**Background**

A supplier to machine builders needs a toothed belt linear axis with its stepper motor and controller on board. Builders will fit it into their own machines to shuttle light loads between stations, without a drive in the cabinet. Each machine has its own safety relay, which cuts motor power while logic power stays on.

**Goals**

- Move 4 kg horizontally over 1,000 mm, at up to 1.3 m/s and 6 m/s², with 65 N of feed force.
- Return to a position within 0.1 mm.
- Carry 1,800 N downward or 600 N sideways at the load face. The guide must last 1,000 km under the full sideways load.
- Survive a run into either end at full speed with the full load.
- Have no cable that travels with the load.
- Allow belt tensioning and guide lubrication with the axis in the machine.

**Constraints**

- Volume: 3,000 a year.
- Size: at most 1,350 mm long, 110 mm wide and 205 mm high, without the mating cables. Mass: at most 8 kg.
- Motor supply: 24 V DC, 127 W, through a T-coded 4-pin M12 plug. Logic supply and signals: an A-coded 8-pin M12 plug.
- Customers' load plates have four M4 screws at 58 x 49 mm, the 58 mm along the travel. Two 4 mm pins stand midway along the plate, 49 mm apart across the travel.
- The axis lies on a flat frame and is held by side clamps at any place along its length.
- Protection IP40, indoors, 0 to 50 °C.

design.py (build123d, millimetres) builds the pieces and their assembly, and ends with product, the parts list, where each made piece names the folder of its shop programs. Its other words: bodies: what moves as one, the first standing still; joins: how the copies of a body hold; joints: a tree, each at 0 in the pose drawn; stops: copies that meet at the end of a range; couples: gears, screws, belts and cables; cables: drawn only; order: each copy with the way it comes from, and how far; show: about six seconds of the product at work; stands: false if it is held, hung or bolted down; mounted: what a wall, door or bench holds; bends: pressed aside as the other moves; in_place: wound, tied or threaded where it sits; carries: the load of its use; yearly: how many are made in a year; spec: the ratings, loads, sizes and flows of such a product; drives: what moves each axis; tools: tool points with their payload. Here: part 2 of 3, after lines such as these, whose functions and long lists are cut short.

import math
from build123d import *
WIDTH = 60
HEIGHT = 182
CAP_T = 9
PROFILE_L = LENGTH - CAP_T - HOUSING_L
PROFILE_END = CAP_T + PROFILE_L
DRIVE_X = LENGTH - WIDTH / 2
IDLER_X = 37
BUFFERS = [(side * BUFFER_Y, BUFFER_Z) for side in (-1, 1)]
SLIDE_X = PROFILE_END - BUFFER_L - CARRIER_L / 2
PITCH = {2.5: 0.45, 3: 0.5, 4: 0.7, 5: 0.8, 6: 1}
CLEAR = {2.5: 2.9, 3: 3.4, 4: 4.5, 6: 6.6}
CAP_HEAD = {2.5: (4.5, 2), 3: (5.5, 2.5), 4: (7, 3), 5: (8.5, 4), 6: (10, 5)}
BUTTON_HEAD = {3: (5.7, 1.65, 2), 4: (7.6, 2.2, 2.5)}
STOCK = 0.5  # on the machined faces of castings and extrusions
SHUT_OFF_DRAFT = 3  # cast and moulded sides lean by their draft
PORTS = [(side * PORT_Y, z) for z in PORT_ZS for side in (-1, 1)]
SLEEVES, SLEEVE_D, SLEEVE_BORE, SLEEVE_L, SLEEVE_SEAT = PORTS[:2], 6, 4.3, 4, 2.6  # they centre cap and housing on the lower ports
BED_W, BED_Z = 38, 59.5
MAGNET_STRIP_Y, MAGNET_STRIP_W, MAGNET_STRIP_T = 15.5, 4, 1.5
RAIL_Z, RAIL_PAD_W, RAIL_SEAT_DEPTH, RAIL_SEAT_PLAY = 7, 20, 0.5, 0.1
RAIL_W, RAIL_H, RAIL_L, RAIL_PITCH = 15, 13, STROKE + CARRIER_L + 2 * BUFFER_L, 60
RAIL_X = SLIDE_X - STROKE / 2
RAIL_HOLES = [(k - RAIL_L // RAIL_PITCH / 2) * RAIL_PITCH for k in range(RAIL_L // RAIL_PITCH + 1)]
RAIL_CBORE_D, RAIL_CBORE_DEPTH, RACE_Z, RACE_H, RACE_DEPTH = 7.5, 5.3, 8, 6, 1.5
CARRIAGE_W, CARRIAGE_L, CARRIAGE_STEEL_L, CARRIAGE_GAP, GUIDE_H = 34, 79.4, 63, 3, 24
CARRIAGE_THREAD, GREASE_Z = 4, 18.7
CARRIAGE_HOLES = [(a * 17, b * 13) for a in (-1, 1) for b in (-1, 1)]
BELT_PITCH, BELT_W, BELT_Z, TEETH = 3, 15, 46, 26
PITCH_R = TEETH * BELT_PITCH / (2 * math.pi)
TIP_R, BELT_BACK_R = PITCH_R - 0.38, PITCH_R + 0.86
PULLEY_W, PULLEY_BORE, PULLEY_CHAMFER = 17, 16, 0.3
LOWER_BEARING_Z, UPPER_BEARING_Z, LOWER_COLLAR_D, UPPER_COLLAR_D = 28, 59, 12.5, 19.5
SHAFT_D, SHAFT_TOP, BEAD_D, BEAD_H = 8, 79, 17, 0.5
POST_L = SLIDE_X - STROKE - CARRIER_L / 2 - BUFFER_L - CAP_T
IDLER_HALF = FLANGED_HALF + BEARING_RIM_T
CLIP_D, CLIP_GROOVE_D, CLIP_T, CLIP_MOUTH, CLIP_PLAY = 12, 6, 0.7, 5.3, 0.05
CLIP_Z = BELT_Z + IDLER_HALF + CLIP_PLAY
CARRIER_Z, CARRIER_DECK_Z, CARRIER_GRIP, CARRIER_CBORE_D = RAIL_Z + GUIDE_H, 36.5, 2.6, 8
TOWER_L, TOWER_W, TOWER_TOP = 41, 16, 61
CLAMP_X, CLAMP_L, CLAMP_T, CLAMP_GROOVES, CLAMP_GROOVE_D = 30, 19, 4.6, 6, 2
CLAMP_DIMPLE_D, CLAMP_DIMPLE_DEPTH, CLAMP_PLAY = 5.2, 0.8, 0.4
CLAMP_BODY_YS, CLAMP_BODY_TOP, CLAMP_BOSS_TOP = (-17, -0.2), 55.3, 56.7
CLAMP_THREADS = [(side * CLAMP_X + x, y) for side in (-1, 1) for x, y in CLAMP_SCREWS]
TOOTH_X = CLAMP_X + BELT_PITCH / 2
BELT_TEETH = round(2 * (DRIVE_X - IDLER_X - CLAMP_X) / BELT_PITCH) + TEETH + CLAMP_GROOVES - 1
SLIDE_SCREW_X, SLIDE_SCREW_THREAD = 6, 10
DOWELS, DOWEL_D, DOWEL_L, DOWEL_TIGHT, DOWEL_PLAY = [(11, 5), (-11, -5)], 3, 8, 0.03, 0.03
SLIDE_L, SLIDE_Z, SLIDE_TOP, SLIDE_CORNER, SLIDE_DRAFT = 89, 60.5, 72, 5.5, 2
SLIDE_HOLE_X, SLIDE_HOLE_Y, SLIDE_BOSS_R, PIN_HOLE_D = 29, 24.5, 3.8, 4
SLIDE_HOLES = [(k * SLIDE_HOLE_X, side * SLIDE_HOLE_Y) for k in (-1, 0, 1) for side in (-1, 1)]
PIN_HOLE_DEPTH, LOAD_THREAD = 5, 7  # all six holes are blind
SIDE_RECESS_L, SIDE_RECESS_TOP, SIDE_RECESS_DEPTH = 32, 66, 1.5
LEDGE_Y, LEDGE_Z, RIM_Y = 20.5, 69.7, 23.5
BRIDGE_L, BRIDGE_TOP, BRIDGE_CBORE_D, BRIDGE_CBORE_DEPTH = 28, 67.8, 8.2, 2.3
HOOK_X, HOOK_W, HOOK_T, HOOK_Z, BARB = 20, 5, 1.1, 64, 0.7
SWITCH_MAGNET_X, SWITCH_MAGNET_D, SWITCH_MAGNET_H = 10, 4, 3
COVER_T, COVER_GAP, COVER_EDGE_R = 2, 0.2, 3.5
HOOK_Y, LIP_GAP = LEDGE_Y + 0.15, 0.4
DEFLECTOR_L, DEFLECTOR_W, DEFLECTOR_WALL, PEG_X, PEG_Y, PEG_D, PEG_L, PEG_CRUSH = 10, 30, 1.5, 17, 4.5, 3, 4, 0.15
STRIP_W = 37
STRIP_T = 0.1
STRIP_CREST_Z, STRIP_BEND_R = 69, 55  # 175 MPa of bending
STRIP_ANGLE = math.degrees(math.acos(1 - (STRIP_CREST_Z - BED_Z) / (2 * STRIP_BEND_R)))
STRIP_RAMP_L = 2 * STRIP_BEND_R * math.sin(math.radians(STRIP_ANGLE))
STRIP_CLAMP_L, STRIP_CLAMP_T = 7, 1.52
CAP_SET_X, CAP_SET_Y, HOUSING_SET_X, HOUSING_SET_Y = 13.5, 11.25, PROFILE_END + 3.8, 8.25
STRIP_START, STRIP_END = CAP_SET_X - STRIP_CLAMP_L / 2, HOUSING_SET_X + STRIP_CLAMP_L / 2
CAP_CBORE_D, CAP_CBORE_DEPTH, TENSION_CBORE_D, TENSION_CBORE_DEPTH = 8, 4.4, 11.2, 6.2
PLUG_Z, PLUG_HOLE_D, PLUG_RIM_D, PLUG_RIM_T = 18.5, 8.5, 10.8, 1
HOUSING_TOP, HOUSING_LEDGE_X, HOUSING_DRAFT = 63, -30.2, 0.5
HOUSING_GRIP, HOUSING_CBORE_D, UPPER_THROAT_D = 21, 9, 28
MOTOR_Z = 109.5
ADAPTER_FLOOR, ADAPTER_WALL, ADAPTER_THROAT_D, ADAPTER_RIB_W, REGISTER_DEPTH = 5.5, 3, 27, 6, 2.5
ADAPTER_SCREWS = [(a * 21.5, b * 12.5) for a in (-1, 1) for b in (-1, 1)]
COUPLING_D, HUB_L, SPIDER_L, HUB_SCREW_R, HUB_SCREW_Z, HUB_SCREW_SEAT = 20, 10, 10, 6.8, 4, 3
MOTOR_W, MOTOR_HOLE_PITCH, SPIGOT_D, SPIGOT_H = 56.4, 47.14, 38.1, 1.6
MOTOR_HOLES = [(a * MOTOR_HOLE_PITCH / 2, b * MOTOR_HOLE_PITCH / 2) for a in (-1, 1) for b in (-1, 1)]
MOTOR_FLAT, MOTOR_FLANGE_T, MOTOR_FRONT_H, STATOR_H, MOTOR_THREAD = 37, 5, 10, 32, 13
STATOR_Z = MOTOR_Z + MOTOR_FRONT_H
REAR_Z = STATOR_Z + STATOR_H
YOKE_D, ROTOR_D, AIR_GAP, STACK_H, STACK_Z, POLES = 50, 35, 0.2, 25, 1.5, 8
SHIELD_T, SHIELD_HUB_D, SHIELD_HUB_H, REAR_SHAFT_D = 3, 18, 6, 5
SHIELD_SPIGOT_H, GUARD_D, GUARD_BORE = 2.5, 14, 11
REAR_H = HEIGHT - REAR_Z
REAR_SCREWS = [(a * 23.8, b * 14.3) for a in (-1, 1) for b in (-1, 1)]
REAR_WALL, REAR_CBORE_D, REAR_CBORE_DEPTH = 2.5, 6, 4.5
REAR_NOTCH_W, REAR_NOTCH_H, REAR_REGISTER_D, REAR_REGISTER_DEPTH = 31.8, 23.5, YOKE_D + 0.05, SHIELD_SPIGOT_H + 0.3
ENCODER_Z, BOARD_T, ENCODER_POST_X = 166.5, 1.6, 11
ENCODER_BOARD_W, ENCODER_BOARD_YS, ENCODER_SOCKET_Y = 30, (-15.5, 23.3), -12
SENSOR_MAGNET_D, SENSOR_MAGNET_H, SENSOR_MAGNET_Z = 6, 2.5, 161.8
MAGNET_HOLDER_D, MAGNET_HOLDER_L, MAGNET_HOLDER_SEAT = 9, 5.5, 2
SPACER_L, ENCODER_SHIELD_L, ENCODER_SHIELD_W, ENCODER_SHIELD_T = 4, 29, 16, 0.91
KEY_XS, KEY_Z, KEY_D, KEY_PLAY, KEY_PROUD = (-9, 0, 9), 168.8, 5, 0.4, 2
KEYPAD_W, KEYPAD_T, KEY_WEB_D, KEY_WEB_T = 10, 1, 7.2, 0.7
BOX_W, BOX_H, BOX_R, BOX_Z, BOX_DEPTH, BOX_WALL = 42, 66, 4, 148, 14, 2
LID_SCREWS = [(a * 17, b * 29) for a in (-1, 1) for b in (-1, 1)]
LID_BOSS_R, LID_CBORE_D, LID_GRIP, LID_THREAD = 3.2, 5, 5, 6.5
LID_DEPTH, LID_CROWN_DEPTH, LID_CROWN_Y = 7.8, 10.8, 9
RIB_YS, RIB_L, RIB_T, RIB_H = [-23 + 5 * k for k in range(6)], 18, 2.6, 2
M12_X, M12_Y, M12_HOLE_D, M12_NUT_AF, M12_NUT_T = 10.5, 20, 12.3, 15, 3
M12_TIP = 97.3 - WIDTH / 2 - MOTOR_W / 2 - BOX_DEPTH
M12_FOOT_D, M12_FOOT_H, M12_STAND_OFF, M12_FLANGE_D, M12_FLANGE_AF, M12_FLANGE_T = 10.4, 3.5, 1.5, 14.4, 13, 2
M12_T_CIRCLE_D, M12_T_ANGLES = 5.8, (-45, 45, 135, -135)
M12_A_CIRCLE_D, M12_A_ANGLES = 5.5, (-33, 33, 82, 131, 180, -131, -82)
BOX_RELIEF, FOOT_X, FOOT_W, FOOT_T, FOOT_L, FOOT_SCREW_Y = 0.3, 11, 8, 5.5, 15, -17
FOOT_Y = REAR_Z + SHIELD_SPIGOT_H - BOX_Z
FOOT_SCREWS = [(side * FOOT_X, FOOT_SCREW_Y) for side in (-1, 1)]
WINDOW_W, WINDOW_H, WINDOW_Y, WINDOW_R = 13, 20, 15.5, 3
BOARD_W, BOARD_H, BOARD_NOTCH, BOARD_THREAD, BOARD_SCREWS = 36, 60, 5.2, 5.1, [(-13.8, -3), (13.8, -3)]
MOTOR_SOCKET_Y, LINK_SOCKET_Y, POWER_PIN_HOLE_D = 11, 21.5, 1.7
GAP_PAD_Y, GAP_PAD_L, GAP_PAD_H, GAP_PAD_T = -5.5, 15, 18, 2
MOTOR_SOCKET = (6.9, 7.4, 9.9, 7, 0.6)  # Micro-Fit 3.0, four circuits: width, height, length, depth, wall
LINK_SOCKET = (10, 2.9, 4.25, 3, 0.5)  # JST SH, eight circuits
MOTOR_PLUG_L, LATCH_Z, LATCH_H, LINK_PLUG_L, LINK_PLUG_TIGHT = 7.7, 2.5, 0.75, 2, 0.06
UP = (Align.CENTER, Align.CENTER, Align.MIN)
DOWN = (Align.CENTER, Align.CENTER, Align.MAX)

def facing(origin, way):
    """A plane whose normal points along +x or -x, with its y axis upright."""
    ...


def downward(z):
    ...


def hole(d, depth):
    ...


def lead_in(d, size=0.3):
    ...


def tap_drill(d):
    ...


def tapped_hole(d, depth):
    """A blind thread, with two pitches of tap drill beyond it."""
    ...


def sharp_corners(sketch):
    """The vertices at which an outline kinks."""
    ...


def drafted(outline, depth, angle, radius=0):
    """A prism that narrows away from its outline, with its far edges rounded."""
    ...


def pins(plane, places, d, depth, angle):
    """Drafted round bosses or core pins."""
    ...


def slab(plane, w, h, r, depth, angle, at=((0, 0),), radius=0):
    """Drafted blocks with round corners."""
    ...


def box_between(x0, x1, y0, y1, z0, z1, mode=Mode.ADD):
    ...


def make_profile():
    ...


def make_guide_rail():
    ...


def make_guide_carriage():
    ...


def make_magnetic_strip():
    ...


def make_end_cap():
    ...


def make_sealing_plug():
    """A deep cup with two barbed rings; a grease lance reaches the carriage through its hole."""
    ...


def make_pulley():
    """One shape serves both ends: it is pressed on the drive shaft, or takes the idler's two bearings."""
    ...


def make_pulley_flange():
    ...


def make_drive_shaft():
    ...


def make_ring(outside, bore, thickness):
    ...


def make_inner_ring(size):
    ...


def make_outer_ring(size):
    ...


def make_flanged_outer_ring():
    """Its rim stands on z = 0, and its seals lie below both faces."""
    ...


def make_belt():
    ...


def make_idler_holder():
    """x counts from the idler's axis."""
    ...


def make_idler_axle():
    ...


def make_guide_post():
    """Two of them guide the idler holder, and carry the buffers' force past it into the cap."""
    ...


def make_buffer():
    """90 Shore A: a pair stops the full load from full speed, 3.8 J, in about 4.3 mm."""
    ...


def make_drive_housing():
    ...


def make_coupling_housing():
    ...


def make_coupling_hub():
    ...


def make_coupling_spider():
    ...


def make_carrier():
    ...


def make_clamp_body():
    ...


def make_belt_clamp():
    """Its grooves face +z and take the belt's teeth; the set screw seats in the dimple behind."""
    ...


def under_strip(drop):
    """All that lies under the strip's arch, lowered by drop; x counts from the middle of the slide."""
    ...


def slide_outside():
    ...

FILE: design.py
def slide_casting():
    parting = Plane.XY.offset(SLIDE_Z - STOCK)
    both = lambda x, y: [(a * x, b * y) for a in (-1, 1) for b in (-1, 1)]
    with BuildPart() as slide:
        add(slide_outside())
        add(slab(parting, SIDE_RECESS_L, 6, 1, SIDE_RECESS_TOP - SLIDE_Z + STOCK, 3, [(0, side * (WIDTH / 2 + 3 - SIDE_RECESS_DEPTH)) for side in (-1, 1)]), mode=Mode.SUBTRACT)
        # Cored from below: catches for the cover's hooks, pockets for the switch magnets, and the thick corners
        add(slab(parting, HOOK_W + 2, 9, 1, HOOK_Z - SLIDE_Z + STOCK, 3, both(HOOK_X, 22.5)), mode=Mode.SUBTRACT)
        add(pins(parting, both(SWITCH_MAGNET_X, SLIDE_HOLE_Y), SWITCH_MAGNET_D + 0.5, SWITCH_MAGNET_H + STOCK + 0.3, 3), mode=Mode.SUBTRACT)
        add(pins(parting, both(36, 25), 4.4, 7, 3), mode=Mode.SUBTRACT)
    return slide.part


def make_slide():
    with BuildPart() as slide:
        add(slide_casting())
        box_between(-SLIDE_L, SLIDE_L, -WIDTH, WIDTH, SLIDE_Z, SLIDE_TOP, Mode.INTERSECT)
        # The register that takes the carrier's tower
        box_between(-SLIDE_L, SLIDE_L, -TOWER_W / 2 - 0.15, TOWER_W / 2 + 0.15, SLIDE_Z, TOWER_TOP, Mode.SUBTRACT)
        with Locations((-SLIDE_SCREW_X, 0, BRIDGE_TOP), (SLIDE_SCREW_X, 0, BRIDGE_TOP)):
            hole(CLEAR[4], BRIDGE_TOP - SLIDE_Z)
        with Locations(*[(x, y, BRIDGE_TOP) for x, y in DOWELS]):
            hole(DOWEL_D + DOWEL_PLAY, BRIDGE_TOP - SLIDE_Z)
        with Locations(*[(x, y, SLIDE_TOP) for x, y in SLIDE_HOLES if x]):
            tapped_hole(4, LOAD_THREAD)
        with Locations(*[(x, y, SLIDE_TOP) for x, y in SLIDE_HOLES if not x]):
            hole(PIN_HOLE_D, PIN_HOLE_DEPTH)
            hole(PIN_HOLE_D - 0.2, PIN_HOLE_DEPTH + 0.6)
    return slide.part


def slide_cover_outside():
    low, top, end = BED_Z + STRIP_T + LIP_GAP, LEDGE_Z + COVER_T, SLIDE_L / 2 - 0.1
    with BuildPart() as cover:
        add(slab(Plane.XY.offset(low), SLIDE_L, 2 * (RIM_Y - COVER_GAP), 0.8, top - low, SHUT_OFF_DRAFT))
        with BuildSketch(Plane.XZ) as side:
            Polygon((-end, low - 1), (end, low - 1), (end - 0.7, top), (0.7 - end, top), align=None)
            fillet(side.vertices().group_by(Axis.Y)[-1], COVER_EDGE_R)
        extrude(amount=WIDTH, both=True, mode=Mode.INTERSECT)
        add(pins(downward(top), SLIDE_HOLES, 2 * SLIDE_BOSS_R + 0.8, top - low, SHUT_OFF_DRAFT), mode=Mode.SUBTRACT)
    return cover.part


def slide_cover_room():
    """The hollow between the two aprons."""
    inner = SLIDE_L / 2 - COVER_T
    with BuildPart() as room:
        with BuildSketch(Plane.XZ) as section:
            Polygon((-inner, BED_Z - 1), (inner, BED_Z - 1), (inner - 0.6, LEDGE_Z), (0.6 - inner, LEDGE_Z), align=None)
            fillet(section.vertices().group_by(Axis.Y)[-1], COVER_EDGE_R - COVER_T)
        extrude(amount=WIDTH, both=True)
        # Only the lips reach down to the strip
        for side in (-1, 1):
            with BuildSketch(Plane.YZ):
                Polygon((side * (STRIP_W / 2 - 1), BED_Z - 1), (side * WIDTH, BED_Z - 1), (side * WIDTH, SLIDE_Z), (side * STRIP_W / 2, SLIDE_Z), align=None)
            extrude(amount=SLIDE_L, both=True)
    return room.part


def make_slide_cover():
    # The barbs slope at 45 degrees, so that a blade lifts the cover off again
    hook = [(HOOK_Y - HOOK_T - 0.15, LEDGE_Z), (HOOK_Y - HOOK_T + 0.1, HOOK_Z - 2.5), (HOOK_Y - 0.2, HOOK_Z - 2.5), (HOOK_Y + BARB, HOOK_Z - BARB - 0.3), (HOOK_Y + BARB, HOOK_Z - BARB),
            (HOOK_Y, HOOK_Z), (HOOK_Y, LEDGE_Z)]
    with BuildPart() as cover:
        add(slide_cover_outside())
        add(slide_cover_room(), mode=Mode.SUBTRACT)
        for side in (-1, 1):
            with BuildSketch(Plane.YZ.offset(-HOOK_X), Plane.YZ.offset(HOOK_X)):
                Polygon(*[(side * y, z) for y, z in hook][::side], align=None)
            extrude(amount=HOOK_W / 2, both=True)
    return cover.part


def deflector_outside():
    with BuildPart() as deflector:
        add(slab(Plane.XY.offset(TOWER_TOP), DEFLECTOR_L, DEFLECTOR_W, 1.5, 8, 1, [(BRIDGE_L / 2 + 0.2 + DEFLECTOR_L / 2, 0)]))
        add(under_strip(0.03), mode=Mode.INTERSECT)
    return deflector.part


def make_strip_deflector():
    base, pegs = Plane.XY.offset(TOWER_TOP), [(PEG_X, -PEG_Y), (PEG_X, PEG_Y)]
    with BuildPart() as room:
        add(slab(base, DEFLECTOR_L - 2 * DEFLECTOR_WALL, DEFLECTOR_W - 2 * DEFLECTOR_WALL, 0.8, 8, 1, [(BRIDGE_L / 2 + 0.2 + DEFLECTOR_L / 2, 0)]))
        add(under_strip(DEFLECTOR_WALL), mode=Mode.INTERSECT)
    with BuildPart() as deflector:
        add(deflector_outside())
        add(room.part, mode=Mode.SUBTRACT)
        # Hexagonal pegs: their corners crush in the round holes
        with BuildSketch(base.offset(-PEG_L)):
            with Locations(*pegs):
                RegularPolygon(PEG_D / 2 + PEG_CRUSH, 6)
        extrude(amount=PEG_L + STRIP_CREST_Z - TOWER_TOP)
        add(under_strip(0.03), mode=Mode.INTERSECT)
        chamfer(deflector.edges().group_by(Axis.Z)[0], 0.4)
    return deflector.part


def make_cover_strip():
    """x counts from the middle of the slide."""
    rise = STRIP_CREST_Z - BED_Z
    with BuildPart() as strip:
        with BuildSketch(Plane.XZ):
            with BuildLine():
                for t in (0, STRIP_T):
                    for side, end in ((-1, STRIP_START), (1, STRIP_END)):
                        turn = (side * (STRIP_RAMP_L / 2 + t * math.sin(math.radians(STRIP_ANGLE))), rise / 2 + t * math.cos(math.radians(STRIP_ANGLE)))
                        TangentArc((0, rise + t), turn, tangent=(side, 0))
                        TangentArc((side * STRIP_RAMP_L, t), turn, tangent=(-side, 0))
                        Line((side * STRIP_RAMP_L, t), (end - SLIDE_X, t))
                for end in (STRIP_START, STRIP_END):
                    Line((end - SLIDE_X, 0), (end - SLIDE_X, STRIP_T))
            make_face()
        extrude(amount=STRIP_W / 2, both=True)
    return strip.part


def make_strip_clamp():
    with BuildPart() as clamp:
        with BuildSketch():
            RectangleRounded(STRIP_CLAMP_L, STRIP_W, 1)
        extrude(amount=STRIP_CLAMP_T)
    return clamp.part


# ======== Motor

def motor_outline(plane=Plane.XY):
    """The square with its corners relieved for the flange screws."""
    with BuildSketch(plane) as outline:
        Rectangle(MOTOR_W, MOTOR_FLAT)
        Rectangle(MOTOR_FLAT, MOTOR_W)
        inner = [v for v in outline.vertices() if max(abs(v.X), abs(v.Y)) < MOTOR_FLAT / 2 + 1]
        fillet(inner, 4.5)
        fillet(sharp_corners(outline.sketch_local), 2)
    return outline.sketch


def make_motor_flange():
    with BuildPart() as flange:
        with BuildSketch():
            RectangleRounded(MOTOR_W, MOTOR_W, 3.5)
        extrude(amount=MOTOR_FLANGE_T)
        chamfer(flange.edges().group_by(Axis.Z)[0], 0.6)
        extrude(motor_outline(Plane.XY.offset(MOTOR_FLANGE_T)), MOTOR_FRONT_H - MOTOR_FLANGE_T)
        Cylinder(SPIGOT_D / 2, SPIGOT_H, align=DOWN)
        with Locations((0, 0, MOTOR_FRONT_H)):
            hole(YOKE_D, 2)
            hole(22, MOTOR_FRONT_H - 1)
            hole(SHAFT_D + 2, MOTOR_FRONT_H + SPIGOT_H)
        with Locations(*[(x, y, MOTOR_FLANGE_T) for x, y in MOTOR_HOLES]):
            hole(5.3, MOTOR_FLANGE_T)
        # The prying notch
        box_between(-MOTOR_W, 1 - MOTOR_W / 2, -12, -6, 0, 2, Mode.SUBTRACT)
    return flange.part


def make_motor_stator():
    bore = ROTOR_D / 2 + AIR_GAP
    with BuildSketch(Plane.XY.offset(STACK_Z)) as poles:
        Circle(bore + 1.6)
        with PolarLocations(bore, POLES, 180 / POLES):
            Rectangle(6, 2, mode=Mode.SUBTRACT)
        with PolarLocations((bore + YOKE_D / 2) / 2, POLES):
            Rectangle(YOKE_D / 2 - bore + 1, 6)
        Circle(bore, mode=Mode.SUBTRACT)
    with BuildPart() as stator:
        extrude(motor_outline(), STATOR_H)
        with Locations((0, 0, STATOR_H)):
            hole(YOKE_D, STATOR_H)
            with Locations(*REAR_SCREWS):
                hole(3, 7)
        extrude(poles.sketch, STACK_H)
    return stator.part


def make_motor_coil():
    with BuildPart() as coil:
        with BuildSketch(Plane.YZ.offset(ROTOR_D / 2 + 2)):
            RectangleRounded(13, STACK_H + 4.6, 2.2)
            Rectangle(6, STACK_H, mode=Mode.SUBTRACT)
        extrude(amount=4.4)
    return coil.part


def make_motor_end_shield():
    with BuildPart() as shield:
        Cylinder(YOKE_D / 2, SHIELD_T, align=DOWN)
        # The spigot centres the rear cover, and carries the controller
        Cylinder(YOKE_D / 2, SHIELD_SPIGOT_H, align=UP)
        chamfer(shield.edges().sort_by(Axis.Z)[-1], 0.4)
        with Locations(*[(x, y, SHIELD_SPIGOT_H) for x, y in FOOT_SCREWS]):
            hole(3, SHIELD_SPIGOT_H + SHIELD_T)
        Cylinder(SHIELD_HUB_D / 2, SHIELD_HUB_H, align=UP)
        # A collar keeps the leads off the turning magnet holder
        add(make_ring(GUARD_D, GUARD_BORE, SENSOR_MAGNET_Z + MAGNET_HOLDER_SEAT - REAR_Z))
        with Locations((-ENCODER_POST_X, 0), (ENCODER_POST_X, 0)):
            Cylinder(2.75, ENCODER_Z - REAR_Z, align=UP)
            with Locations((0, 0, ENCODER_Z - REAR_Z)):
                hole(2.5, 8)
        with Locations(downward(-SHIELD_T)):
            hole(16, SHIELD_T + 3.5)
            hole(REAR_SHAFT_D + 2, SHIELD_T + SHIELD_HUB_H)
    return shield.part


def make_motor_rotor():
    """Counted from the motor's mounting face: the shaft, and two cups with the magnet between them."""
    stack = MOTOR_FRONT_H + STACK_Z
    with BuildPart() as rotor:
        with Locations((0, 0, SHAFT_TOP + SPIDER_L - MOTOR_Z)):
            Cylinder(SHAFT_D / 2 - 0.005, REAR_Z - 1.5 - SHAFT_TOP - SPIDER_L, align=UP)
            Cylinder(REAR_SHAFT_D / 2 - 0.005, SENSOR_MAGNET_Z - 0.3 - SHAFT_TOP - SPIDER_L, align=UP)
        with Locations((0, 0, stack), (0, 0, stack + STACK_H / 2 + 1)):
            Cylinder(ROTOR_D / 2, STACK_H / 2 - 1, align=UP)
        with Locations((0, 0, stack)):
            Cylinder(ROTOR_D / 2 - 2, STACK_H, align=UP)
        with Locations((0, 0, stack)):
            Cylinder(5.5, stack - 8, align=DOWN)
    return rotor.part


def make_magnet_holder():
    with BuildPart() as holder:
        Cylinder(MAGNET_HOLDER_D / 2, MAGNET_HOLDER_L, align=DOWN)
        hole(REAR_SHAFT_D + 0.02, MAGNET_HOLDER_L)
        hole(SENSOR_MAGNET_D + 0.1, MAGNET_HOLDER_SEAT)
    return holder.part


def make_magnet(d, h):
    with BuildPart() as magnet:
        Cylinder(d / 2, h, align=UP)
        chamfer(magnet.edges().filter_by(GeomType.CIRCLE), 0.15)
    return magnet.part


def make_encoder_board():
    with BuildPart() as board:
        with BuildSketch():
            with Locations((0, sum(ENCODER_BOARD_YS) / 2)):
                RectangleRounded(ENCODER_BOARD_W, ENCODER_BOARD_YS[1] - ENCODER_BOARD_YS[0], 2)
            with Locations((-ENCODER_POST_X, 0), (ENCODER_POST_X, 0)):
                Circle(2.7 / 2, mode=Mode.SUBTRACT)
        extrude(amount=BOARD_T)
    return board.part


def make_encoder_shield():
    with BuildPart() as shield:
        with BuildSketch():
            RectangleRounded(ENCODER_SHIELD_L, ENCODER_SHIELD_W, 3)
            with Locations((-ENCODER_POST_X, 0), (ENCODER_POST_X, 0)):
                Circle(CLEAR[2.5] / 2, mode=Mode.SUBTRACT)
        extrude(amount=ENCODER_SHIELD_T)
    return shield.part


def rear_cover_outside():
    with BuildPart() as cover:
        add(drafted(motor_outline(), REAR_H, HOUSING_DRAFT, 0.6))
        add(pins(downward(REAR_H), REAR_SCREWS, REAR_CBORE_D + 0.2, REAR_CBORE_DEPTH, 3), mode=Mode.SUBTRACT)
    return cover.part


def rear_cover_notch():
    """Behind the controller the wall is open, and drops over its feet and leads."""
    return slab(Plane.XY, REAR_NOTCH_W, 6 * REAR_WALL, 3.5, REAR_NOTCH_H, SHUT_OFF_DRAFT, [(0, -MOTOR_W / 2)], 1.5)


def rear_cover_casting():
    with BuildSketch() as room:
        Rectangle(MOTOR_W - 2 * REAR_WALL, MOTOR_FLAT - 2 * REAR_WALL)
        Rectangle(MOTOR_FLAT - 2 * REAR_WALL, MOTOR_W - 2 * REAR_WALL)
        with Locations(*[(x + math.copysign(2, x), y + math.copysign(2, y)) for x, y in REAR_SCREWS]):
            RectangleRounded(12, 12, 4, mode=Mode.SUBTRACT)
        fillet(sharp_corners(room.sketch_local), 1.5)
    with BuildPart() as cover:
        add(rear_cover_outside())
        add(drafted(room.sketch, REAR_H - REAR_WALL, 1, 0.8), mode=Mode.SUBTRACT)
        add(pins(Plane.XY, REAR_SCREWS, CLEAR[3] - 0.1, 12, 2), mode=Mode.SUBTRACT)
        add(rear_cover_notch(), mode=Mode.SUBTRACT)
    return cover.part


def make_rear_cover():
    with BuildPart() as cover:
        add(rear_cover_casting())
        with Locations(downward(0)):
            hole(REAR_REGISTER_D, REAR_REGISTER_DEPTH)
            lead_in(REAR_REGISTER_D)
        with Locations(*[(x, y, REAR_H) for x, y in REAR_SCREWS]):
            hole(CLEAR[3], REAR_H)
        with Locations(Plane.XZ), Locations(*[(x, KEY_Z - REAR_Z, REAR_WALL + 1 - MOTOR_W / 2) for x in KEY_XS]):
            hole(KEY_D, REAR_WALL + 2)
    return cover.part


def make_keypad():
    with BuildPart() as keypad:
        with BuildSketch():
            SlotCenterToCenter(KEY_XS[-1] - KEY_XS[0], KEYPAD_W)
        extrude(amount=-KEYPAD_T)
        # Each key hangs in a thin web, free of its hole
        with Locations(*[(x, 0, KEY_WEB_T - KEYPAD_T) for x in KEY_XS]):
            Cylinder(KEY_WEB_D / 2, KEYPAD_T, align=UP, mode=Mode.SUBTRACT)
            Cone((KEY_D - KEY_PLAY) / 2, (KEY_D - KEY_PLAY) / 2 - 0.15, KEYPAD_T - KEY_WEB_T + REAR_WALL + KEY_PROUD, align=UP)
        fillet(keypad.edges().group_by(Axis.Z)[-1], 0.6)
    return keypad.part


# ======== Controller

def controller_room(plane):
    with BuildSketch(plane) as room:
        Rectangle(BOX_W - 2 * BOX_WALL, BOX_H - 2 * BOX_WALL)
        with Locations(*[(x + math.copysign(2, x), y + math.copysign(2, y)) for x, y in LID_SCREWS]):
            RectangleRounded(2 * LID_BOSS_R + 4, 2 * LID_BOSS_R + 4, LID_BOSS_R, mode=Mode.SUBTRACT)
        fillet(sharp_corners(room.sketch_local), 1.5)
    return room.sketch


def controller_housing_outside():
    with BuildPart() as housing:
        add(slab(downward(BOX_DEPTH), BOX_W, BOX_H, BOX_R, BOX_DEPTH - BOX_RELIEF, 1.2))
        # Two feet stand on the motor's end shield, and hold the box clear of the hot stator
        add(slab(downward(BOX_RELIEF), FOOT_W, FOOT_T + 3 * STOCK, 1, FOOT_L + BOX_RELIEF, 1.5, [(x, -FOOT_Y - FOOT_T / 2) for x, _ in FOOT_SCREWS]))
    return housing.part


def controller_housing_casting():
    floor = BOX_RELIEF + BOX_WALL
    with BuildPart() as housing:
        add(controller_housing_outside())
        add(drafted(controller_room(downward(BOX_DEPTH)), BOX_DEPTH - floor, 2.5, 0.8), mode=Mode.SUBTRACT)
        add(slab(downward(floor), WINDOW_W + 0.4, WINDOW_H + 0.4, WINDOW_R, BOX_WALL, 5, [(0, -WINDOW_Y)]), mode=Mode.SUBTRACT)
    return housing.part


def make_controller_housing():
    with BuildPart() as housing:
        add(controller_housing_casting())
        for y, way in ((FOOT_Y, -1), (FOOT_Y + FOOT_T, 1)):
            box_between(-BOX_W, BOX_W, y, y + way * FOOT_T, -FOOT_L, BOX_RELIEF, Mode.SUBTRACT)
        with Locations(Plane.XZ), Locations(*[(x, -MOTOR_W / 2 - y, -FOOT_Y) for x, y in FOOT_SCREWS]):
            hole(CLEAR[3], FOOT_T)
        with Locations(*[(x, y, BOX_DEPTH) for x, y in LID_SCREWS]):
            tapped_hole(2.5, LID_THREAD)
    return housing.part


def lid_steps(inset):
    """The lid's side view: low under the ribs, raised under the plugs."""
    with BuildPart() as steps:
        with BuildSketch(Plane.YZ) as side:
            low, high, step = LID_DEPTH - inset, LID_CROWN_DEPTH - inset, LID_CROWN_Y + inset / 2
            Polygon((-BOX_H, -1), (BOX_H, -1), (BOX_H, high), (step, high), (step - 3, low), (-BOX_H, low), align=None)
            fillet([v for v in side.vertices() if abs(v.X) < BOX_H / 2], 1.5)
        extrude(amount=BOX_W, both=True)
    return steps.part


def controller_lid_outside():
    with BuildPart() as lid:
        add(slab(Plane.XY, BOX_W, BOX_H, BOX_R, LID_CROWN_DEPTH + 1, 1.5))
        add(lid_steps(0), mode=Mode.INTERSECT)
        fillet([e for e in lid.edges() if e.bounding_box().min.Z > LID_DEPTH - 0.1 and (abs(e.center().X) > 1 or abs(e.center().Y) > BOX_H / 2 - 1)], 0.6)
        add(slab(Plane.XY.offset(LID_DEPTH), RIB_L, RIB_T, 1, RIB_H, 5, [(0, y) for y in RIB_YS]))
        add(pins(downward(LID_CROWN_DEPTH), LID_SCREWS, LID_CBORE_D + 0.5, LID_CROWN_DEPTH - LID_GRIP, 3), mode=Mode.SUBTRACT)
    return lid.part


def controller_lid_casting():
    ceiling = downward(LID_DEPTH - BOX_WALL)
    with BuildPart() as room:
        add(drafted(controller_room(Plane.XY), LID_CROWN_DEPTH, 2.5))
        add(lid_steps(BOX_WALL), mode=Mode.INTERSECT)
    with BuildPart() as lid:
        add(controller_lid_outside())
        add(room.part, mode=Mode.SUBTRACT)
        # Two bosses carry the board, and a pedestal takes the bridges' heat
        add(slab(ceiling, 9.4, 6.4, 3, LID_DEPTH - BOX_WALL, 3, [(x + math.copysign(1.5, x), -y) for x, y in BOARD_SCREWS]))
        add(slab(ceiling, GAP_PAD_L + 3.4, GAP_PAD_H + 3.4, 3, LID_DEPTH - BOX_WALL - 1, 4, [(0, -GAP_PAD_Y)]))
        # A key between the plugs' flats keeps them from turning
        add(slab(downward(LID_CROWN_DEPTH - BOX_WALL), 2 * M12_X - M12_FLANGE_AF - 0.2, 8, 1, M12_FLANGE_T - 0.5, 3, [(0, -M12_Y)]))
        add(slab(Plane.XY.offset(1), GAP_PAD_L + 0.3, GAP_PAD_H + 0.3, 2, GAP_PAD_T - 1.3, 5, [(0, GAP_PAD_Y)]), mode=Mode.SUBTRACT)
    return lid.part


def make_controller_lid():
    with BuildPart() as lid:
        add(controller_lid_casting())
        with Locations(*[(x, y, LID_GRIP) for x, y in LID_SCREWS]):
            hole(CLEAR[2.5], LID_GRIP)
        with Locations((-M12_X, M12_Y, LID_CROWN_DEPTH), (M12_X, M12_Y, LID_CROWN_DEPTH)):
            hole(M12_HOLE_D, BOX_WALL)
        with Locations(*[Plane((x, y, 0), z_dir=(0, 0, -1)) for x, y in BOARD_SCREWS]):
            hole(2.5, BOARD_THREAD)
            hole(tap_drill(2.5), BOARD_THREAD + 1.6 * PITCH[2.5])
    return lid.part


def controller_board_outline():
    with BuildSketch() as outline:
        Rectangle(BOARD_W, BOARD_H - 2 * BOARD_NOTCH)
        Rectangle(BOARD_W - 2 * BOARD_NOTCH, BOARD_H)
        fillet(outline.vertices(), 1.5)
    return outline.sketch


def make_controller_board():
    with BuildPart() as board:
        extrude(controller_board_outline(), BOARD_T)
        with Locations(*[(x, y, BOARD_T) for x, y in BOARD_SCREWS]):
            hole(2.7, BOARD_T)
        with Locations(*[(M12_X + x, M12_Y + y, BOARD_T) for x, y in m12_contacts(4)]):
            hole(POWER_PIN_HOLE_D, BOARD_T)
    return board.part


def make_thermal_pad():
    with BuildPart() as pad:
        with BuildSketch():
            RectangleRounded(GAP_PAD_L, GAP_PAD_H, 2)
        extrude(amount=GAP_PAD_T)
    return pad.part


def make_m12_shell():
    """A panel plug to IEC 61076-2, M12 x 1; the insert's foot holds it clear of the board."""
    with BuildPart() as shell:
        with Locations((0, 0, M12_STAND_OFF)):
            Cylinder(6, M12_TIP - M12_STAND_OFF, align=UP)
        chamfer(shell.edges().sort_by(Axis.Z)[-1], 0.5)
        with BuildSketch(Plane.XY.offset(LID_CROWN_DEPTH - BOX_WALL)):
            Circle(M12_FLANGE_D / 2)
            Rectangle(M12_FLANGE_AF, M12_FLANGE_D, mode=Mode.INTERSECT)
        extrude(amount=-M12_FLANGE_T)
        Cylinder(4.5, M12_TIP, align=UP, mode=Mode.SUBTRACT)
        Cylinder(M12_FOOT_D / 2, M12_FOOT_H, align=UP, mode=Mode.SUBTRACT)
    return shell.part


def m12_contacts(count):
    """Places of the contacts: four on a square (T-coded), or seven round one (A-coded). The key stands on +y, between pins 1 and 2."""
    d, angles = (M12_T_CIRCLE_D, M12_T_ANGLES) if count == 4 else (M12_A_CIRCLE_D, M12_A_ANGLES)
    return [(-d / 2 * math.sin(a), d / 2 * math.cos(a)) for a in map(math.radians, angles)] + [(0, 0)] * (count - len(angles))


def make_m12_insert(count):
    with BuildPart() as insert:
        Cylinder(4.5, M12_TIP - 0.5, align=UP)
        Cylinder(M12_FOOT_D / 2, M12_FOOT_H, align=UP)
        with Locations((0, 0, M12_TIP)):
            hole(8.2, 9)
            box_between(-0.6, 0.6, 3.4, 4.2, -9, -0.5)
        with Locations(*[(x, y, M12_TIP - 9) for x, y in m12_contacts(count)]):
            Cylinder(0.75 if count == 4 else 0.4, 6, align=UP)
    return insert.part


def make_m12_nut():
    with BuildPart() as nut:
        with BuildSketch():
            RegularPolygon(M12_NUT_AF / 2, 6, major_radius=False, rotation=30)
            Circle(6, mode=Mode.SUBTRACT)
        extrude(amount=M12_NUT_T)
    return nut.part


def make_socket(w, h, length, depth, wall):
    """A board socket with a notch that keys it."""
    with BuildPart() as socket:
        Box(w, h, length, align=UP)
        with Locations((0, 0, length)):
            Box(w - 2 * wall, h - 2 * wall, depth, align=DOWN, mode=Mode.SUBTRACT)
            with Locations((0, h / 2 - wall / 2)):
                Box(w / 4, wall, depth, align=DOWN, mode=Mode.SUBTRACT)
    return socket.part


def make_plug(w, h, length, depth, wall, tight=0):
    """Its mate; z = 0 is the socket's mouth."""
    with BuildPart() as plug:
        Box(w, h, length, align=UP)
        Box(w - 2 * wall + tight, h - 2 * wall, depth, align=DOWN)
        with Locations((0, h / 2 - wall / 2)):
            Box(w / 4, wall, depth, align=DOWN)
    return plug.part


def make_motor_socket():
    _, h, length, _, _ = MOTOR_SOCKET
    with BuildPart() as socket:
        add(make_socket(*MOTOR_SOCKET))
        with BuildSketch(Plane.YZ):
            Polygon((h / 2, length - LATCH_Z), (h / 2 + LATCH_H, length - LATCH_Z), (h / 2 + LATCH_H, length - LATCH_Z + 0.6), (h / 2, length - 0.4), align=None)
        extrude(amount=MOTOR_SOCKET[0] / 4, both=True)
    return socket.part


def make_motor_lead_plug():
    side = MOTOR_SOCKET[1] / 2
    inner, outer, hook = side + LATCH_H + 0.1, side + LATCH_H + 1, -LATCH_Z - 0.05
    with BuildPart() as plug:
        add(make_plug(*MOTOR_SOCKET[:2], MOTOR_PLUG_L, *MOTOR_SOCKET[3:]))
        with BuildSketch(Plane.YZ):
            Polygon((side, MOTOR_PLUG_L), (side, MOTOR_PLUG_L - 1.5), (inner, MOTOR_PLUG_L - 1.5), (inner, hook), (side + 0.15, hook), (side + 0.15, hook - 0.5), (inner, hook - 1.8),
                    (outer, hook - 1.8), (outer, MOTOR_PLUG_L), align=None)
        extrude(amount=MOTOR_SOCKET[0] / 4, both=True)
    return plug.part


# ======== Standard parts

def hex_socket(key, top, depth):
    with BuildPart() as socket:
        with BuildSketch(Plane.XY.offset(top)):
            RegularPolygon(key / 2, 6, major_radius=False)
        extrude(amount=-depth)
    return socket.part


def make_cap_screw(d, length):
    head, key = CAP_HEAD[d]
    with BuildPart() as screw:
        Cylinder(head / 2, d, align=UP)
        Cylinder(d / 2, length, align=DOWN)
        rims = screw.edges().filter_by(GeomType.CIRCLE).sort_by(Axis.Z)
        chamfer([rims[0], rims[-1]], d / 10)
        add(hex_socket(key, d, 0.55 * d), mode=Mode.SUBTRACT)
    return screw.part


def make_button_screw(d, length):
    head, height, key = BUTTON_HEAD[d]
    with BuildPart() as screw:
        with BuildSketch(Plane.XZ):
            with BuildLine():
                Polyline((0.4 * d, height), (0, height), (0, -length), (0.4 * d, -length), (d / 2, 0.1 * d - length), (d / 2, 0), (head / 2, 0), (head / 2, 0.15 * height))
                RadiusArc((head / 2, 0.15 * height), (0.4 * d, height), -head * 0.6)
            make_face()
        revolve(axis=Axis.Z)
        add(hex_socket(key, height, 0.6 * height), mode=Mode.SUBTRACT)
    return screw.part


def make_set_screw(d, length):
    with BuildPart() as screw:
        Cylinder(d / 2, length, align=DOWN)
        chamfer(screw.edges().sort_by(Axis.Z)[0], 0.12 * d)
        add(hex_socket(d / 2, 0, 0.4 * length), mode=Mode.SUBTRACT)
    return screw.part


def make_clip():
    with BuildPart() as clip:
        add(make_ring(CLIP_D, CLIP_GROOVE_D, CLIP_T))
        box_between(-CLIP_D, 0, -CLIP_MOUTH / 2, CLIP_MOUTH / 2, 0, CLIP_T, Mode.SUBTRACT)
    return clip.part


def make_dowel(d, length):
    with BuildPart() as dowel:
        Cylinder(d / 2, length, align=UP)
        chamfer(dowel.edges().filter_by(GeomType.CIRCLE), d / 10)
    return dowel.part


if __name__ == "__main__":
    drive, idler, slide = Pos(DRIVE_X, 0, 0), Pos(IDLER_X, 0, 0), Pos(SLIDE_X, 0, 0)
    to_cap, to_motor, flip = facing((0, 0, 0), -1).location, facing((0, 0, 0), 1).location, Rot(180, 0, 0)
    controller = Pos(DRIVE_X, -MOTOR_W / 2, BOX_Z) * Rot(90, 0, 0)
    lid = controller * Pos(0, 0, BOX_DEPTH)
    board = lid * Rot(0, 180, 0)
    motor_socket_at = board * Pos(0, MOTOR_SOCKET_Y, BOARD_T)
    link_socket_at = board * Pos(0, LINK_SOCKET_Y, BOARD_T) * Rot(0, 0, 180)
    encoder_socket_at = drive * Pos(0, ENCODER_SOCKET_Y + 1.65, ENCODER_Z + BOARD_T + LINK_SOCKET[1] / 2) * Rot(90, 0, 0)
    lower_hub_at = drive * Pos(0, 0, SHAFT_TOP - HUB_L)
    upper_hub_at = drive * Pos(0, 0, SHAFT_TOP + SPIDER_L + HUB_L) * Rot(0, 0, 90) * flip
    drive_phase = -90 - math.degrees((DRIVE_X - SLIDE_X - TOOTH_X) % BELT_PITCH / PITCH_R)
    idler_phase = -90 + math.degrees((SLIDE_X + TOOTH_X - IDLER_X) % BELT_PITCH / PITCH_R)
    clamp_z = BED_Z + STRIP_T
    keypad_y = MOTOR_W / 2 - REAR_WALL - (KEY_Z - REAR_Z) * math.tan(math.radians(1))
    set_screws = [(CAP_SET_X, side * CAP_SET_Y) for side in (-1, 1)] + [(HOUSING_SET_X, side * HOUSING_SET_Y) for side in (-1, 1)]

    m3x10, m3x30, m4x12, m4x14, m4x16, m4x30, m5x16 = (make_cap_screw(*size) for size in ((3, 10), (3, 30), (4, 12), (4, 14), (4, 16), (4, 30), (5, 16)))
    m25x6, m25x10, m25x12 = (make_cap_screw(2.5, length) for length in (6, 10, 12))
    slide_screw, carrier_screw, body_screw = (make_button_screw(*size) for size in ((4, 12), (4, 6), (3, 25)))
    clamp_screw, strip_screw, sleeve = make_set_screw(5, 8), make_set_screw(3, 4), make_ring(SLEEVE_D, SLEEVE_BORE, SLEEVE_L)

    flange, buffer, belt_clamp, deflector, strip_clamp = make_pulley_flange(), make_buffer(), make_belt_clamp(), make_strip_deflector(), make_strip_clamp()
    pulley, guide_post, clamp_body, idler_inner, idler_outer = make_pulley(), make_guide_post(), make_clamp_body(), make_inner_ring("F688"), make_flanged_outer_ring()
    magnetic_strip, switch_magnet, hub, coil = make_magnetic_strip(), make_magnet(SWITCH_MAGNET_D, SWITCH_MAGNET_H), make_coupling_hub(), make_motor_coil()
    spacer, m12_shell, m12_nut, dowel = make_ring(5, 2.7, SPACER_L), make_m12_shell(), make_m12_nut(), make_dowel(DOWEL_D, DOWEL_L)
    link_socket, link_plug = make_socket(*LINK_SOCKET), make_plug(*LINK_SOCKET[:2], LINK_PLUG_L, *LINK_SOCKET[3:], LINK_PLUG_TIGHT)
    idler_bearings = (idler * Pos(0, 0, BELT_Z - IDLER_HALF), idler * Pos(0, 0, BELT_Z + IDLER_HALF) * flip)
    flanges = (Pos(0, 0, BELT_Z - PULLEY_W / 2) * flip, Pos(0, 0, BELT_Z + PULLEY_W / 2))
    posts = (-ENCODER_POST_X, ENCODER_POST_X)

    assembly = Compound(children=[
        Pos(CAP_T, 0, 0) * make_profile(),  # Profile-1
        Pos(RAIL_X, 0, RAIL_Z) * make_guide_rail(),  # Guide rail-1
        *[Pos(RAIL_X + x, 0, RAIL_Z + RAIL_H - RAIL_CBORE_DEPTH) * m4x14 for x in RAIL_HOLES],  # Rail screw
        *[Pos(CAP_T + PROFILE_L / 2, side * MAGNET_STRIP_Y, BED_Z - MAGNET_STRIP_T) * magnetic_strip for side in (-1, 1)],  # Magnetic strip
        Pos(0, 0, 0) * make_end_cap(),  # End cap-1
        *[Pos(x - SLEEVE_L / 2, y, z) * to_motor * sleeve for x in (CAP_T, PROFILE_END) for y, z in SLEEVES],  # Centring sleeve
        *[Pos(CAP_CBORE_DEPTH, y, z) * to_cap * m4x16 for y, z in PORTS],  # Cap screw
        Pos(TENSION_CBORE_DEPTH, 0, BELT_Z) * to_cap * make_cap_screw(6, 14),  # Tension screw, thread lock-1
        Pos(0, 0, PLUG_Z) * to_motor * make_sealing_plug(),  # Sealing plug-1
        *[Pos(CAP_T, y, z) * to_motor * guide_post for y, z in BUFFERS],  # Guide post
        idler * make_idler_holder(),  # Idler holder-1
        idler * make_idler_axle(),  # Idler axle-1
        idler * Pos(0, 0, CLIP_Z) * make_clip(),  # Axle clip-1
        *[at * idler_inner for at in idler_bearings],  # Idler bearing inner ring
        *[at * idler_outer for at in idler_bearings],  # Idler bearing outer ring
        idler * Pos(0, 0, BELT_Z) * Rot(0, 0, idler_phase) * pulley,  # Idler pulley-1
        drive * Pos(0, 0, BELT_Z) * Rot(0, 0, drive_phase) * pulley,  # Drive pulley-1
        drive * Pos(0, 0, BELT_Z) * make_drive_shaft(),  # Drive shaft-1
        *[at * side * flange for at in (idler, drive) for side in flanges],  # Pulley flange
        drive * Pos(0, 0, LOWER_BEARING_Z) * make_inner_ring("6900"),  # Lower bearing inner ring-1
        drive * Pos(0, 0, LOWER_BEARING_Z) * make_outer_ring("6900"),  # Lower bearing outer ring-1
        drive * Pos(0, 0, UPPER_BEARING_Z) * make_inner_ring("6903"),  # Upper bearing inner ring-1
        drive * Pos(0, 0, UPPER_BEARING_Z) * make_outer_ring("6903"),  # Upper bearing outer ring-1
        Pos((DRIVE_X + IDLER_X) / 2, 0, BELT_Z - BELT_W / 2) * make_belt(),  # Toothed belt-1
        drive * make_drive_housing(),  # Drive housing-1
        *[Pos(PROFILE_END + HOUSING_GRIP, y, z) * to_motor * m4x30 for y, z in PORTS],  # Housing screw
        *[Pos(x, y, z) * way * buffer for x, way in ((CAP_T + POST_L, to_motor), (PROFILE_END, to_cap)) for y, z in BUFFERS],  # Buffer
        slide * Pos(0, 0, RAIL_Z) * make_guide_carriage(),  # Guide carriage-1
        slide * make_carrier(),  # Carrier-1
        *[slide * Pos(x, y, CARRIER_Z + CARRIER_GRIP) * carrier_screw for x, y in CARRIAGE_HOLES],  # Carrier screw, thread lock
        *[slide * Pos(side * CLAMP_X, 0, 0) * clamp_body for side in (-1, 1)],  # Clamp body
        *[slide * Pos(x, y, CLAMP_BOSS_TOP) * body_screw for x, y in CLAMP_THREADS],  # Clamp body screw, thread lock
        *[slide * Pos(side * CLAMP_X, -TIP_R, BELT_Z) * Rot(90, 0, 0) * belt_clamp for side in (-1, 1)],  # Belt clamp
        *[slide * Pos(side * CLAMP_X, CLAMP_T - CLAMP_DIMPLE_DEPTH - TIP_R + 8, BELT_Z) * Rot(-90, 0, 0) * clamp_screw for side in (-1, 1)],  # Belt clamp screw, thread lock
        *[slide * Pos(x, y, TOWER_TOP - DOWEL_L / 2) * dowel for x, y in DOWELS],  # Slide dowel
        slide * make_slide(),  # Slide-1
        *[slide * Pos(side * SLIDE_SCREW_X, 0, BRIDGE_TOP - BRIDGE_CBORE_DEPTH) * slide_screw for side in (-1, 1)],  # Slide screw, thread lock
        *[slide * Pos(side * SWITCH_MAGNET_X, side * SLIDE_HOLE_Y, SLIDE_Z + 0.3) * switch_magnet for side in (-1, 1)],  # Switch magnet
        *[slide * Rot(0, 0, turn) * deflector for turn in (0, 180)],  # Strip deflector
        slide * make_slide_cover(),  # Slide cover-1
        slide * Pos(0, 0, BED_Z) * make_cover_strip(),  # Cover strip-1
        *[Pos(x, 0, clamp_z) * strip_clamp for x in (CAP_SET_X, HOUSING_SET_X)],  # Strip clamp
        *[Pos(x, y, clamp_z + STRIP_CLAMP_T + 4) * strip_screw for x, y in set_screws],  # Strip screw
        drive * Pos(0, 0, HOUSING_TOP) * make_coupling_housing(),  # Coupling housing-1
        *[drive * Pos(x, y, HOUSING_TOP + ADAPTER_FLOOR) * m4x12 for x, y in ADAPTER_SCREWS],  # Coupling housing screw
        *[at * hub for at in (lower_hub_at, upper_hub_at)],  # Coupling hub
        *[at * Pos(HUB_SCREW_R, -HUB_SCREW_SEAT, HUB_SCREW_Z) * Rot(90, 0, 0) * m25x10 for at in (lower_hub_at, upper_hub_at)],  # Coupling screw, thread lock
        drive * Pos(0, 0, SHAFT_TOP) * make_coupling_spider(),  # Coupling spider-1
        drive * Pos(0, 0, MOTOR_Z) * make_motor_flange(),  # Motor flange-1
        drive * Pos(0, 0, STATOR_Z) * make_motor_stator(),  # Motor stator-1
        *[drive * Pos(0, 0, STATOR_Z + STACK_Z + STACK_H / 2) * Rot(0, 0, 360 * k / POLES) * coil for k in range(POLES)],  # Motor coil
        drive * Pos(0, 0, REAR_Z) * make_motor_end_shield(),  # Motor end shield-1
        drive * Pos(0, 0, MOTOR_Z + 1) * make_ring(22, SHAFT_D, 7),  # Motor front bearing-1
        drive * Pos(0, 0, REAR_Z - 1.5) * make_ring(16, REAR_SHAFT_D, 5),  # Motor rear bearing-1
        drive * Pos(0, 0, MOTOR_Z) * make_motor_rotor(),  # Motor rotor-1
        *[drive * Pos(x, y, MOTOR_Z + MOTOR_FLANGE_T) * m5x16 for x, y in MOTOR_HOLES],  # Motor screw
        drive * Pos(0, 0, SENSOR_MAGNET_Z + MAGNET_HOLDER_SEAT) * make_magnet_holder(),  # Magnet holder-1
        drive * Pos(0, 0, SENSOR_MAGNET_Z) * make_magnet(SENSOR_MAGNET_D, SENSOR_MAGNET_H),  # Encoder magnet-1
        drive * Pos(0, 0, ENCODER_Z) * make_encoder_board(),  # Encoder board-1
        *[drive * Pos(x, 0, ENCODER_Z + BOARD_T) * spacer for x in posts],  # Shield spacer
        drive * Pos(0, 0, ENCODER_Z + BOARD_T + SPACER_L) * make_encoder_shield(),  # Encoder shield-1
        *[drive * Pos(x, 0, ENCODER_Z + BOARD_T + SPACER_L + ENCODER_SHIELD_T) * m25x12 for x in posts],  # Encoder screw
        drive * Pos(0, 0, REAR_Z) * make_rear_cover(),  # Rear cover-1
        drive * Pos(0, keypad_y, KEY_Z) * Rot(-89, 0, 0) * make_keypad(),  # Keypad-1
        *[drive * Pos(x, y, HEIGHT - REAR_CBORE_DEPTH) * m3x30 for x, y in REAR_SCREWS],  # Rear cover screw
        controller * make_controller_housing(),  # Controller housing-1
        *[drive * Pos(x, y, BOX_Z + FOOT_Y + FOOT_T) * m3x10 for x, y in FOOT_SCREWS],  # Controller screw
        lid * make_controller_lid(),  # Controller lid-1
        *[lid * Pos(x, y, LID_GRIP) * m25x10 for x, y in LID_SCREWS],  # Lid screw
        board * make_controller_board(),  # Controller board-1
        *[board * Pos(x, y, BOARD_T) * m25x6 for x, y in BOARD_SCREWS],  # Board screw
        lid * Pos(0, GAP_PAD_Y, 0) * make_thermal_pad(),  # Thermal pad-1
        lid * Pos(-M12_X, M12_Y, 0) * m12_shell,  # Power plug-1
        lid * Pos(-M12_X, M12_Y, 0) * make_m12_insert(4),  # Power plug insert-1
        lid * Pos(M12_X, M12_Y, 0) * m12_shell,  # Logic plug-1
        lid * Pos(M12_X, M12_Y, 0) * make_m12_insert(8),  # Logic plug insert-1
        *[lid * Pos(side * M12_X, M12_Y, LID_CROWN_DEPTH) * m12_nut for side in (-1, 1)],  # Plug nut
        motor_socket_at * make_motor_socket(),  # Motor socket-1
        motor_socket_at * Pos(0, 0, MOTOR_SOCKET[2]) * make_motor_lead_plug(),  # Motor lead plug-1
        link_socket_at * link_socket,  # Link socket-1
        encoder_socket_at * link_socket,  # Encoder socket-1
        *[at * Pos(0, 0, LINK_SOCKET[2]) * link_plug for at in (link_socket_at, encoder_socket_at)],  # Link plug
    ])


def copies(name, count):
    return [f"{name}-{k + 1}" for k in range(count)]


def made(folder, material, finish, **more):
    return {"folder": folder, "material": material, "finish": finish, **more}


def bought(name, material, finish, grams, **more):
    return {"bought": name, "material": material, "finish": finish, "grams": grams, **more}


def screw(name):
    return {"bought": name, "finish": "zinc steel"}


def tapped(d, places, top, depth):
    return [{"male": False, "d": d, "pitch": PITCH[d], "from": [x, y, top], "to": [x, y, top - depth]} for x, y in places]


def put(names, way, travel, **more):
    return {"put": [names] if isinstance(names, str) else names, "from": way, "travel": travel, **more}


PLUS_X, MINUS_X, PLUS_Y, MINUS_Y, ABOVE, BELOW = [1, 0, 0], [-1, 0, 0], [0, 1, 0], [0, -1, 0], [0, 0, 1], [0, 0, -1]
PAINT = "#cfd0d2 paint"
MOTOR = "hybrid stepper motor NEMA 23, two-phase, 1.8 deg, 24 V 5.3 A, 1.1 N m, with rear shaft for the encoder"
GUIDE = f"profile rail ball guide size 15 (SHS15LV), rail {RAIL_L} long with one long carriage"
BELT = f"toothed belt HTD 3M, 3 mm pitch, 15 wide, polychloroprene with glass cords, by the metre, cut to {BELT_TEETH} teeth"
STRIP = f"precision strip {STRIP_W} x {STRIP_T}, spring hard, flat, with rounded edges, by the metre"
IDLER_BEARING = "flanged ball bearing F688-2RS, 8 x 16 x 5"
COUPLING = "backlash-free jaw coupling 20 x 30, bores 8 and 8, 3 N m, with clamp hubs"
POWER_PLUG = "M12 panel plug, T-coded, 4 pins, 12 A, for board mounting"
LOGIC_PLUG = "M12 panel plug, A-coded, 8 pins, 2 A, for board mounting"
M12_THREAD = [{"male": True, "d": 12, "pitch": 1, "from": [0, 0, LID_CROWN_DEPTH - BOX_WALL], "to": [0, 0, M12_TIP]}]
MOTOR_PARTS = ["Motor flange-1", "Motor stator-1", *copies("Motor coil", POLES), "Motor end shield-1", "Motor front bearing-1", "Motor rear bearing-1", "Motor rotor-1"]
BOARD_TOP_Y = -MOTOR_W / 2 - BOX_DEPTH + BOARD_T
MOTOR_PLUG_Y = BOARD_TOP_Y + MOTOR_SOCKET[2] + MOTOR_PLUG_L
LINK_PLUG_Y = BOARD_TOP_Y + LINK_SOCKET[2] + LINK_PLUG_L
ENCODER_PLUG_Y = ENCODER_SOCKET_Y + 1.65 - LINK_SOCKET[2] - LINK_PLUG_L
LINK_Z = BOX_Z + LINK_SOCKET_Y
LEAD_PITCH, LEAD_TURN_R, LEAD_BEND_R, LEAD_GAP = 3, 6, 4.85, 1.65
LEAD_TURN_Y, LEAD_DROP_X, LEAD_DROP_Y, LINK_BOW = -10.5, 15, -8.5, 2.5


def motor_lead(side, up):
    """From the plug outward between the controller's foot and the guard collar, and down into the motor."""
    z, shield, r, out = BOX_Z + MOTOR_SOCKET_Y + up * LEAD_PITCH / 2, REAR_Z + SHIELD_SPIGOT_H, LEAD_BEND_R + LEAD_GAP * (up > 0), [side, 0, 0]
    way = [(LEAD_PITCH / 2, MOTOR_PLUG_Y, z, PLUS_Y), (LEAD_PITCH / 2, LEAD_TURN_Y - LEAD_TURN_R, z, PLUS_Y), (LEAD_PITCH / 2 + LEAD_TURN_R, LEAD_TURN_Y, z, out),
           (LEAD_DROP_X, LEAD_DROP_Y, shield + r, out), (LEAD_DROP_X + r, LEAD_DROP_Y, shield, BELOW)]
    return [["frame", [DRIVE_X + side * x, y, z], heading] for x, y, z, heading in way]


def link_wire(x):
    """One wire of the flat link, in a shallow bow from the encoder board to the controller."""
    way = [(ENCODER_PLUG_Y, LINK_Z), ((ENCODER_PLUG_Y + LINK_PLUG_Y) / 2, LINK_Z + LINK_BOW), (LINK_PLUG_Y, LINK_Z)]
    return [["frame", [DRIVE_X + x, y, z], MINUS_Y] for y, z in way]


product = {
    "name": "Toothed belt linear axis with integrated stepper drive",
    "yearly": 3000,
    "pieces": {
        "Profile": made("profile", "aluminium 6063-T6", "anodised aluminium"),
        "End cap": made("end_cap", "aluminium A380", PAINT),
        "Sealing plug": made("sealing_plug", "LDPE", "#1c8fc4 plastic"),
        "Idler holder": made("idler_holder", "aluminium 6063-T6", "aluminium"),
        "Guide post": made("guide_post", "stainless steel 303", "stainless steel"),
        "Idler axle": made("idler_axle", "stainless steel 303", "stainless steel"),
        "Idler pulley": made("pulley", "sintered stainless steel", "stainless steel"),
        "Drive pulley": made("pulley", "sintered stainless steel", "stainless steel"),
        "Drive shaft": made("drive_shaft", "stainless steel 304", "stainless steel", set=True),
        "Pulley flange": made("pulley_flange", "stainless steel 304", "stainless steel"),
        "Drive housing": made("drive_housing", "aluminium A380", PAINT),
        "Buffer": made("buffer", "rubber NBR", "black rubber"),
        "Carrier": made("carrier", "aluminium 6063-T6", "aluminium"),
        "Clamp body": made("clamp_body", "aluminium 6063-T6", "aluminium"),
        "Belt clamp": made("belt_clamp", "sintered stainless steel", "stainless steel"),
        "Slide": made("slide", "aluminium A380", "aluminium"),
        "Strip deflector": made("strip_deflector", "acetal (POM)", "white plastic"),
        "Slide cover": made("slide_cover", "acetal (POM)", "#d4d5d6 plastic"),
        "Strip clamp": made("strip_clamp", "stainless steel 304", "stainless steel"),
        "Coupling housing": made("coupling_housing", "aluminium A380", "aluminium"),
        "Magnet holder": made("magnet_holder", "aluminium 6061-T6", "aluminium"),
        "Encoder board": made("encoder_board", "FR4", "green"),
        "Encoder shield": made("encoder_shield", "galvanised steel DX51D", "zinc steel"),
        "Rear cover": made("rear_cover", "aluminium A380", "aluminium"),
        "Keypad": made("keypad", "silicone", "clear"),
        "Controller housing": made("controller_housing", "aluminium A380", "#262626 paint"),
        "Controller lid": made("controller_lid", "aluminium A380", PAINT),
        "Controller board": made("controller_board", "FR4", "green"),
        "Thermal pad": made("thermal_pad", "silicone", "#8f9bb0 rubber"),
        "Guide rail": bought(GUIDE, "bearing steel 100Cr6", "steel", 1438),
        "Guide carriage": bought(GUIDE, "bearing steel 100Cr6", "steel", 220, threads=tapped(4, CARRIAGE_HOLES, GUIDE_H, CARRIAGE_THREAD)),
        "Toothed belt": bought(BELT, "rubber CR", "black rubber", 90),
        "Cover strip": bought(STRIP, "stainless spring steel 301", "stainless steel", 34, flexible=True),
        "Magnetic strip": bought("magnet strip 4 x 1.5, bonded ferrite, by the metre", "ferrite magnet", "#3a3532 plastic", 25),
        "Slide dowel": {"bought": "ISO2338 3x8"},
        "Centring sleeve": bought("hollow dowel 6 x 4.3 x 4, stainless", "stainless steel 303", "stainless steel", 0.4),
        "Axle clip": {"bought": "DIN6799 6"},
        "Idler bearing inner ring": bought(IDLER_BEARING, "bearing steel 100Cr6", "steel", 1.3),
        "Idler bearing outer ring": bought(IDLER_BEARING, "bearing steel 100Cr6", "steel", 3.3),
        "Lower bearing inner ring": {"bought": "BEARING 6900"},
        "Lower bearing outer ring": {"bought": "BEARING 6900"},
        "Upper bearing inner ring": {"bought": "BEARING 6903"},
        "Upper bearing outer ring": {"bought": "BEARING 6903"},
        "Coupling hub": bought(COUPLING, "aluminium 7075-T6", "aluminium", 8,
                               threads=[{"male": False, "d": 2.5, "pitch": PITCH[2.5], "from": [HUB_SCREW_R, 0.5, HUB_SCREW_Z], "to": [HUB_SCREW_R, 7.5, HUB_SCREW_Z]}]),
        "Coupling spider": bought(COUPLING, "TPU", "red plastic", 2),
        "Motor flange": bought(MOTOR, "aluminium A380", "aluminium", 62),
        "Motor stator": bought(MOTOR, "electrical steel M400-50A", "#1e1e1e paint", 300, threads=tapped(3, REAR_SCREWS, STATOR_H, 7)),
        "Motor coil": bought(MOTOR, "copper", "copper", 8),
        "Motor end shield": bought(MOTOR, "aluminium A380", "aluminium", 31,
                                   threads=tapped(2.5, [(-ENCODER_POST_X, 0), (ENCODER_POST_X, 0)], ENCODER_Z - REAR_Z, 8) + tapped(3, FOOT_SCREWS, SHIELD_SPIGOT_H, SHIELD_SPIGOT_H + SHIELD_T)),
        "Motor front bearing": bought(MOTOR, "bearing steel 100Cr6", "steel", 12),
        "Motor rear bearing": bought(MOTOR, "bearing steel 100Cr6", "steel", 5),
        "Motor rotor": bought(MOTOR, "electrical steel M400-50A", "steel", 200),
        "Switch magnet": {"bought": "MAGNET 4x3"},
        "Encoder magnet": {"bought": "MAGNET 6x2.5"},  # magnetised across its diameter
        "Shield spacer": bought("round spacer 5 x 2.7 x 4, brass", "brass C360", "brass", 0.5),
        "Power plug": bought(POWER_PLUG, "brass C360", "nickel", 11, threads=M12_THREAD),
        "Power plug insert": bought(POWER_PLUG, "PA6-GF30", "black plastic", 3),
        "Logic plug": bought(LOGIC_PLUG, "brass C360", "nickel", 11, threads=M12_THREAD),
        "Logic plug insert": bought(LOGIC_PLUG, "PA6-GF30", "black plastic", 3),
        "Plug nut": bought("panel nut M12 x 1, 15 across flats", "brass C360", "nickel", 2, threads=[{"male": False, "d": 12, "pitch": 1, "from": [0, 0, 0], "to": [0, 0, M12_NUT_T]}]),
        "Motor socket": bought("Micro-Fit 3.0 header 43045-0412, 4 pins, 8.5 A", "PA6-GF30", "black plastic", 1),
        "Motor lead plug": bought("Micro-Fit 3.0 receptacle 43025-0400, keyed, 4 pins, 8.5 A", "PA6", "black plastic", 1),
        "Link socket": bought("JST SH header BM08B-SRSS, 8 pins", "PA6", "white plastic", 0.2),
        "Encoder socket": bought("JST SH header SM08B-SRSS, 8 pins", "PA6", "white plastic", 0.2),
        "Link plug": bought("JST SH plug SHR-08V, keyed, 8 pins", "PA6", "white plastic", 0.1),
        "Rail screw": screw("ISO4762 M4x14"),
        "Carrier screw, thread lock": screw("ISO7380 M4x6"),
        "Clamp body screw, thread lock": screw("ISO7380 M3x25"),
        "Cap screw": screw("ISO4762 M4x16"),
        "Coupling housing screw": screw("ISO4762 M4x12"),
        "Housing screw": screw("ISO4762 M4x30"),
        "Tension screw, thread lock": screw("ISO4762 M6x14"),
        "Motor screw": screw("ISO4762 M5x16"),
        "Rear cover screw": screw("ISO4762 M3x30"),
        "Lid screw": screw("ISO4762 M2.5x10"),
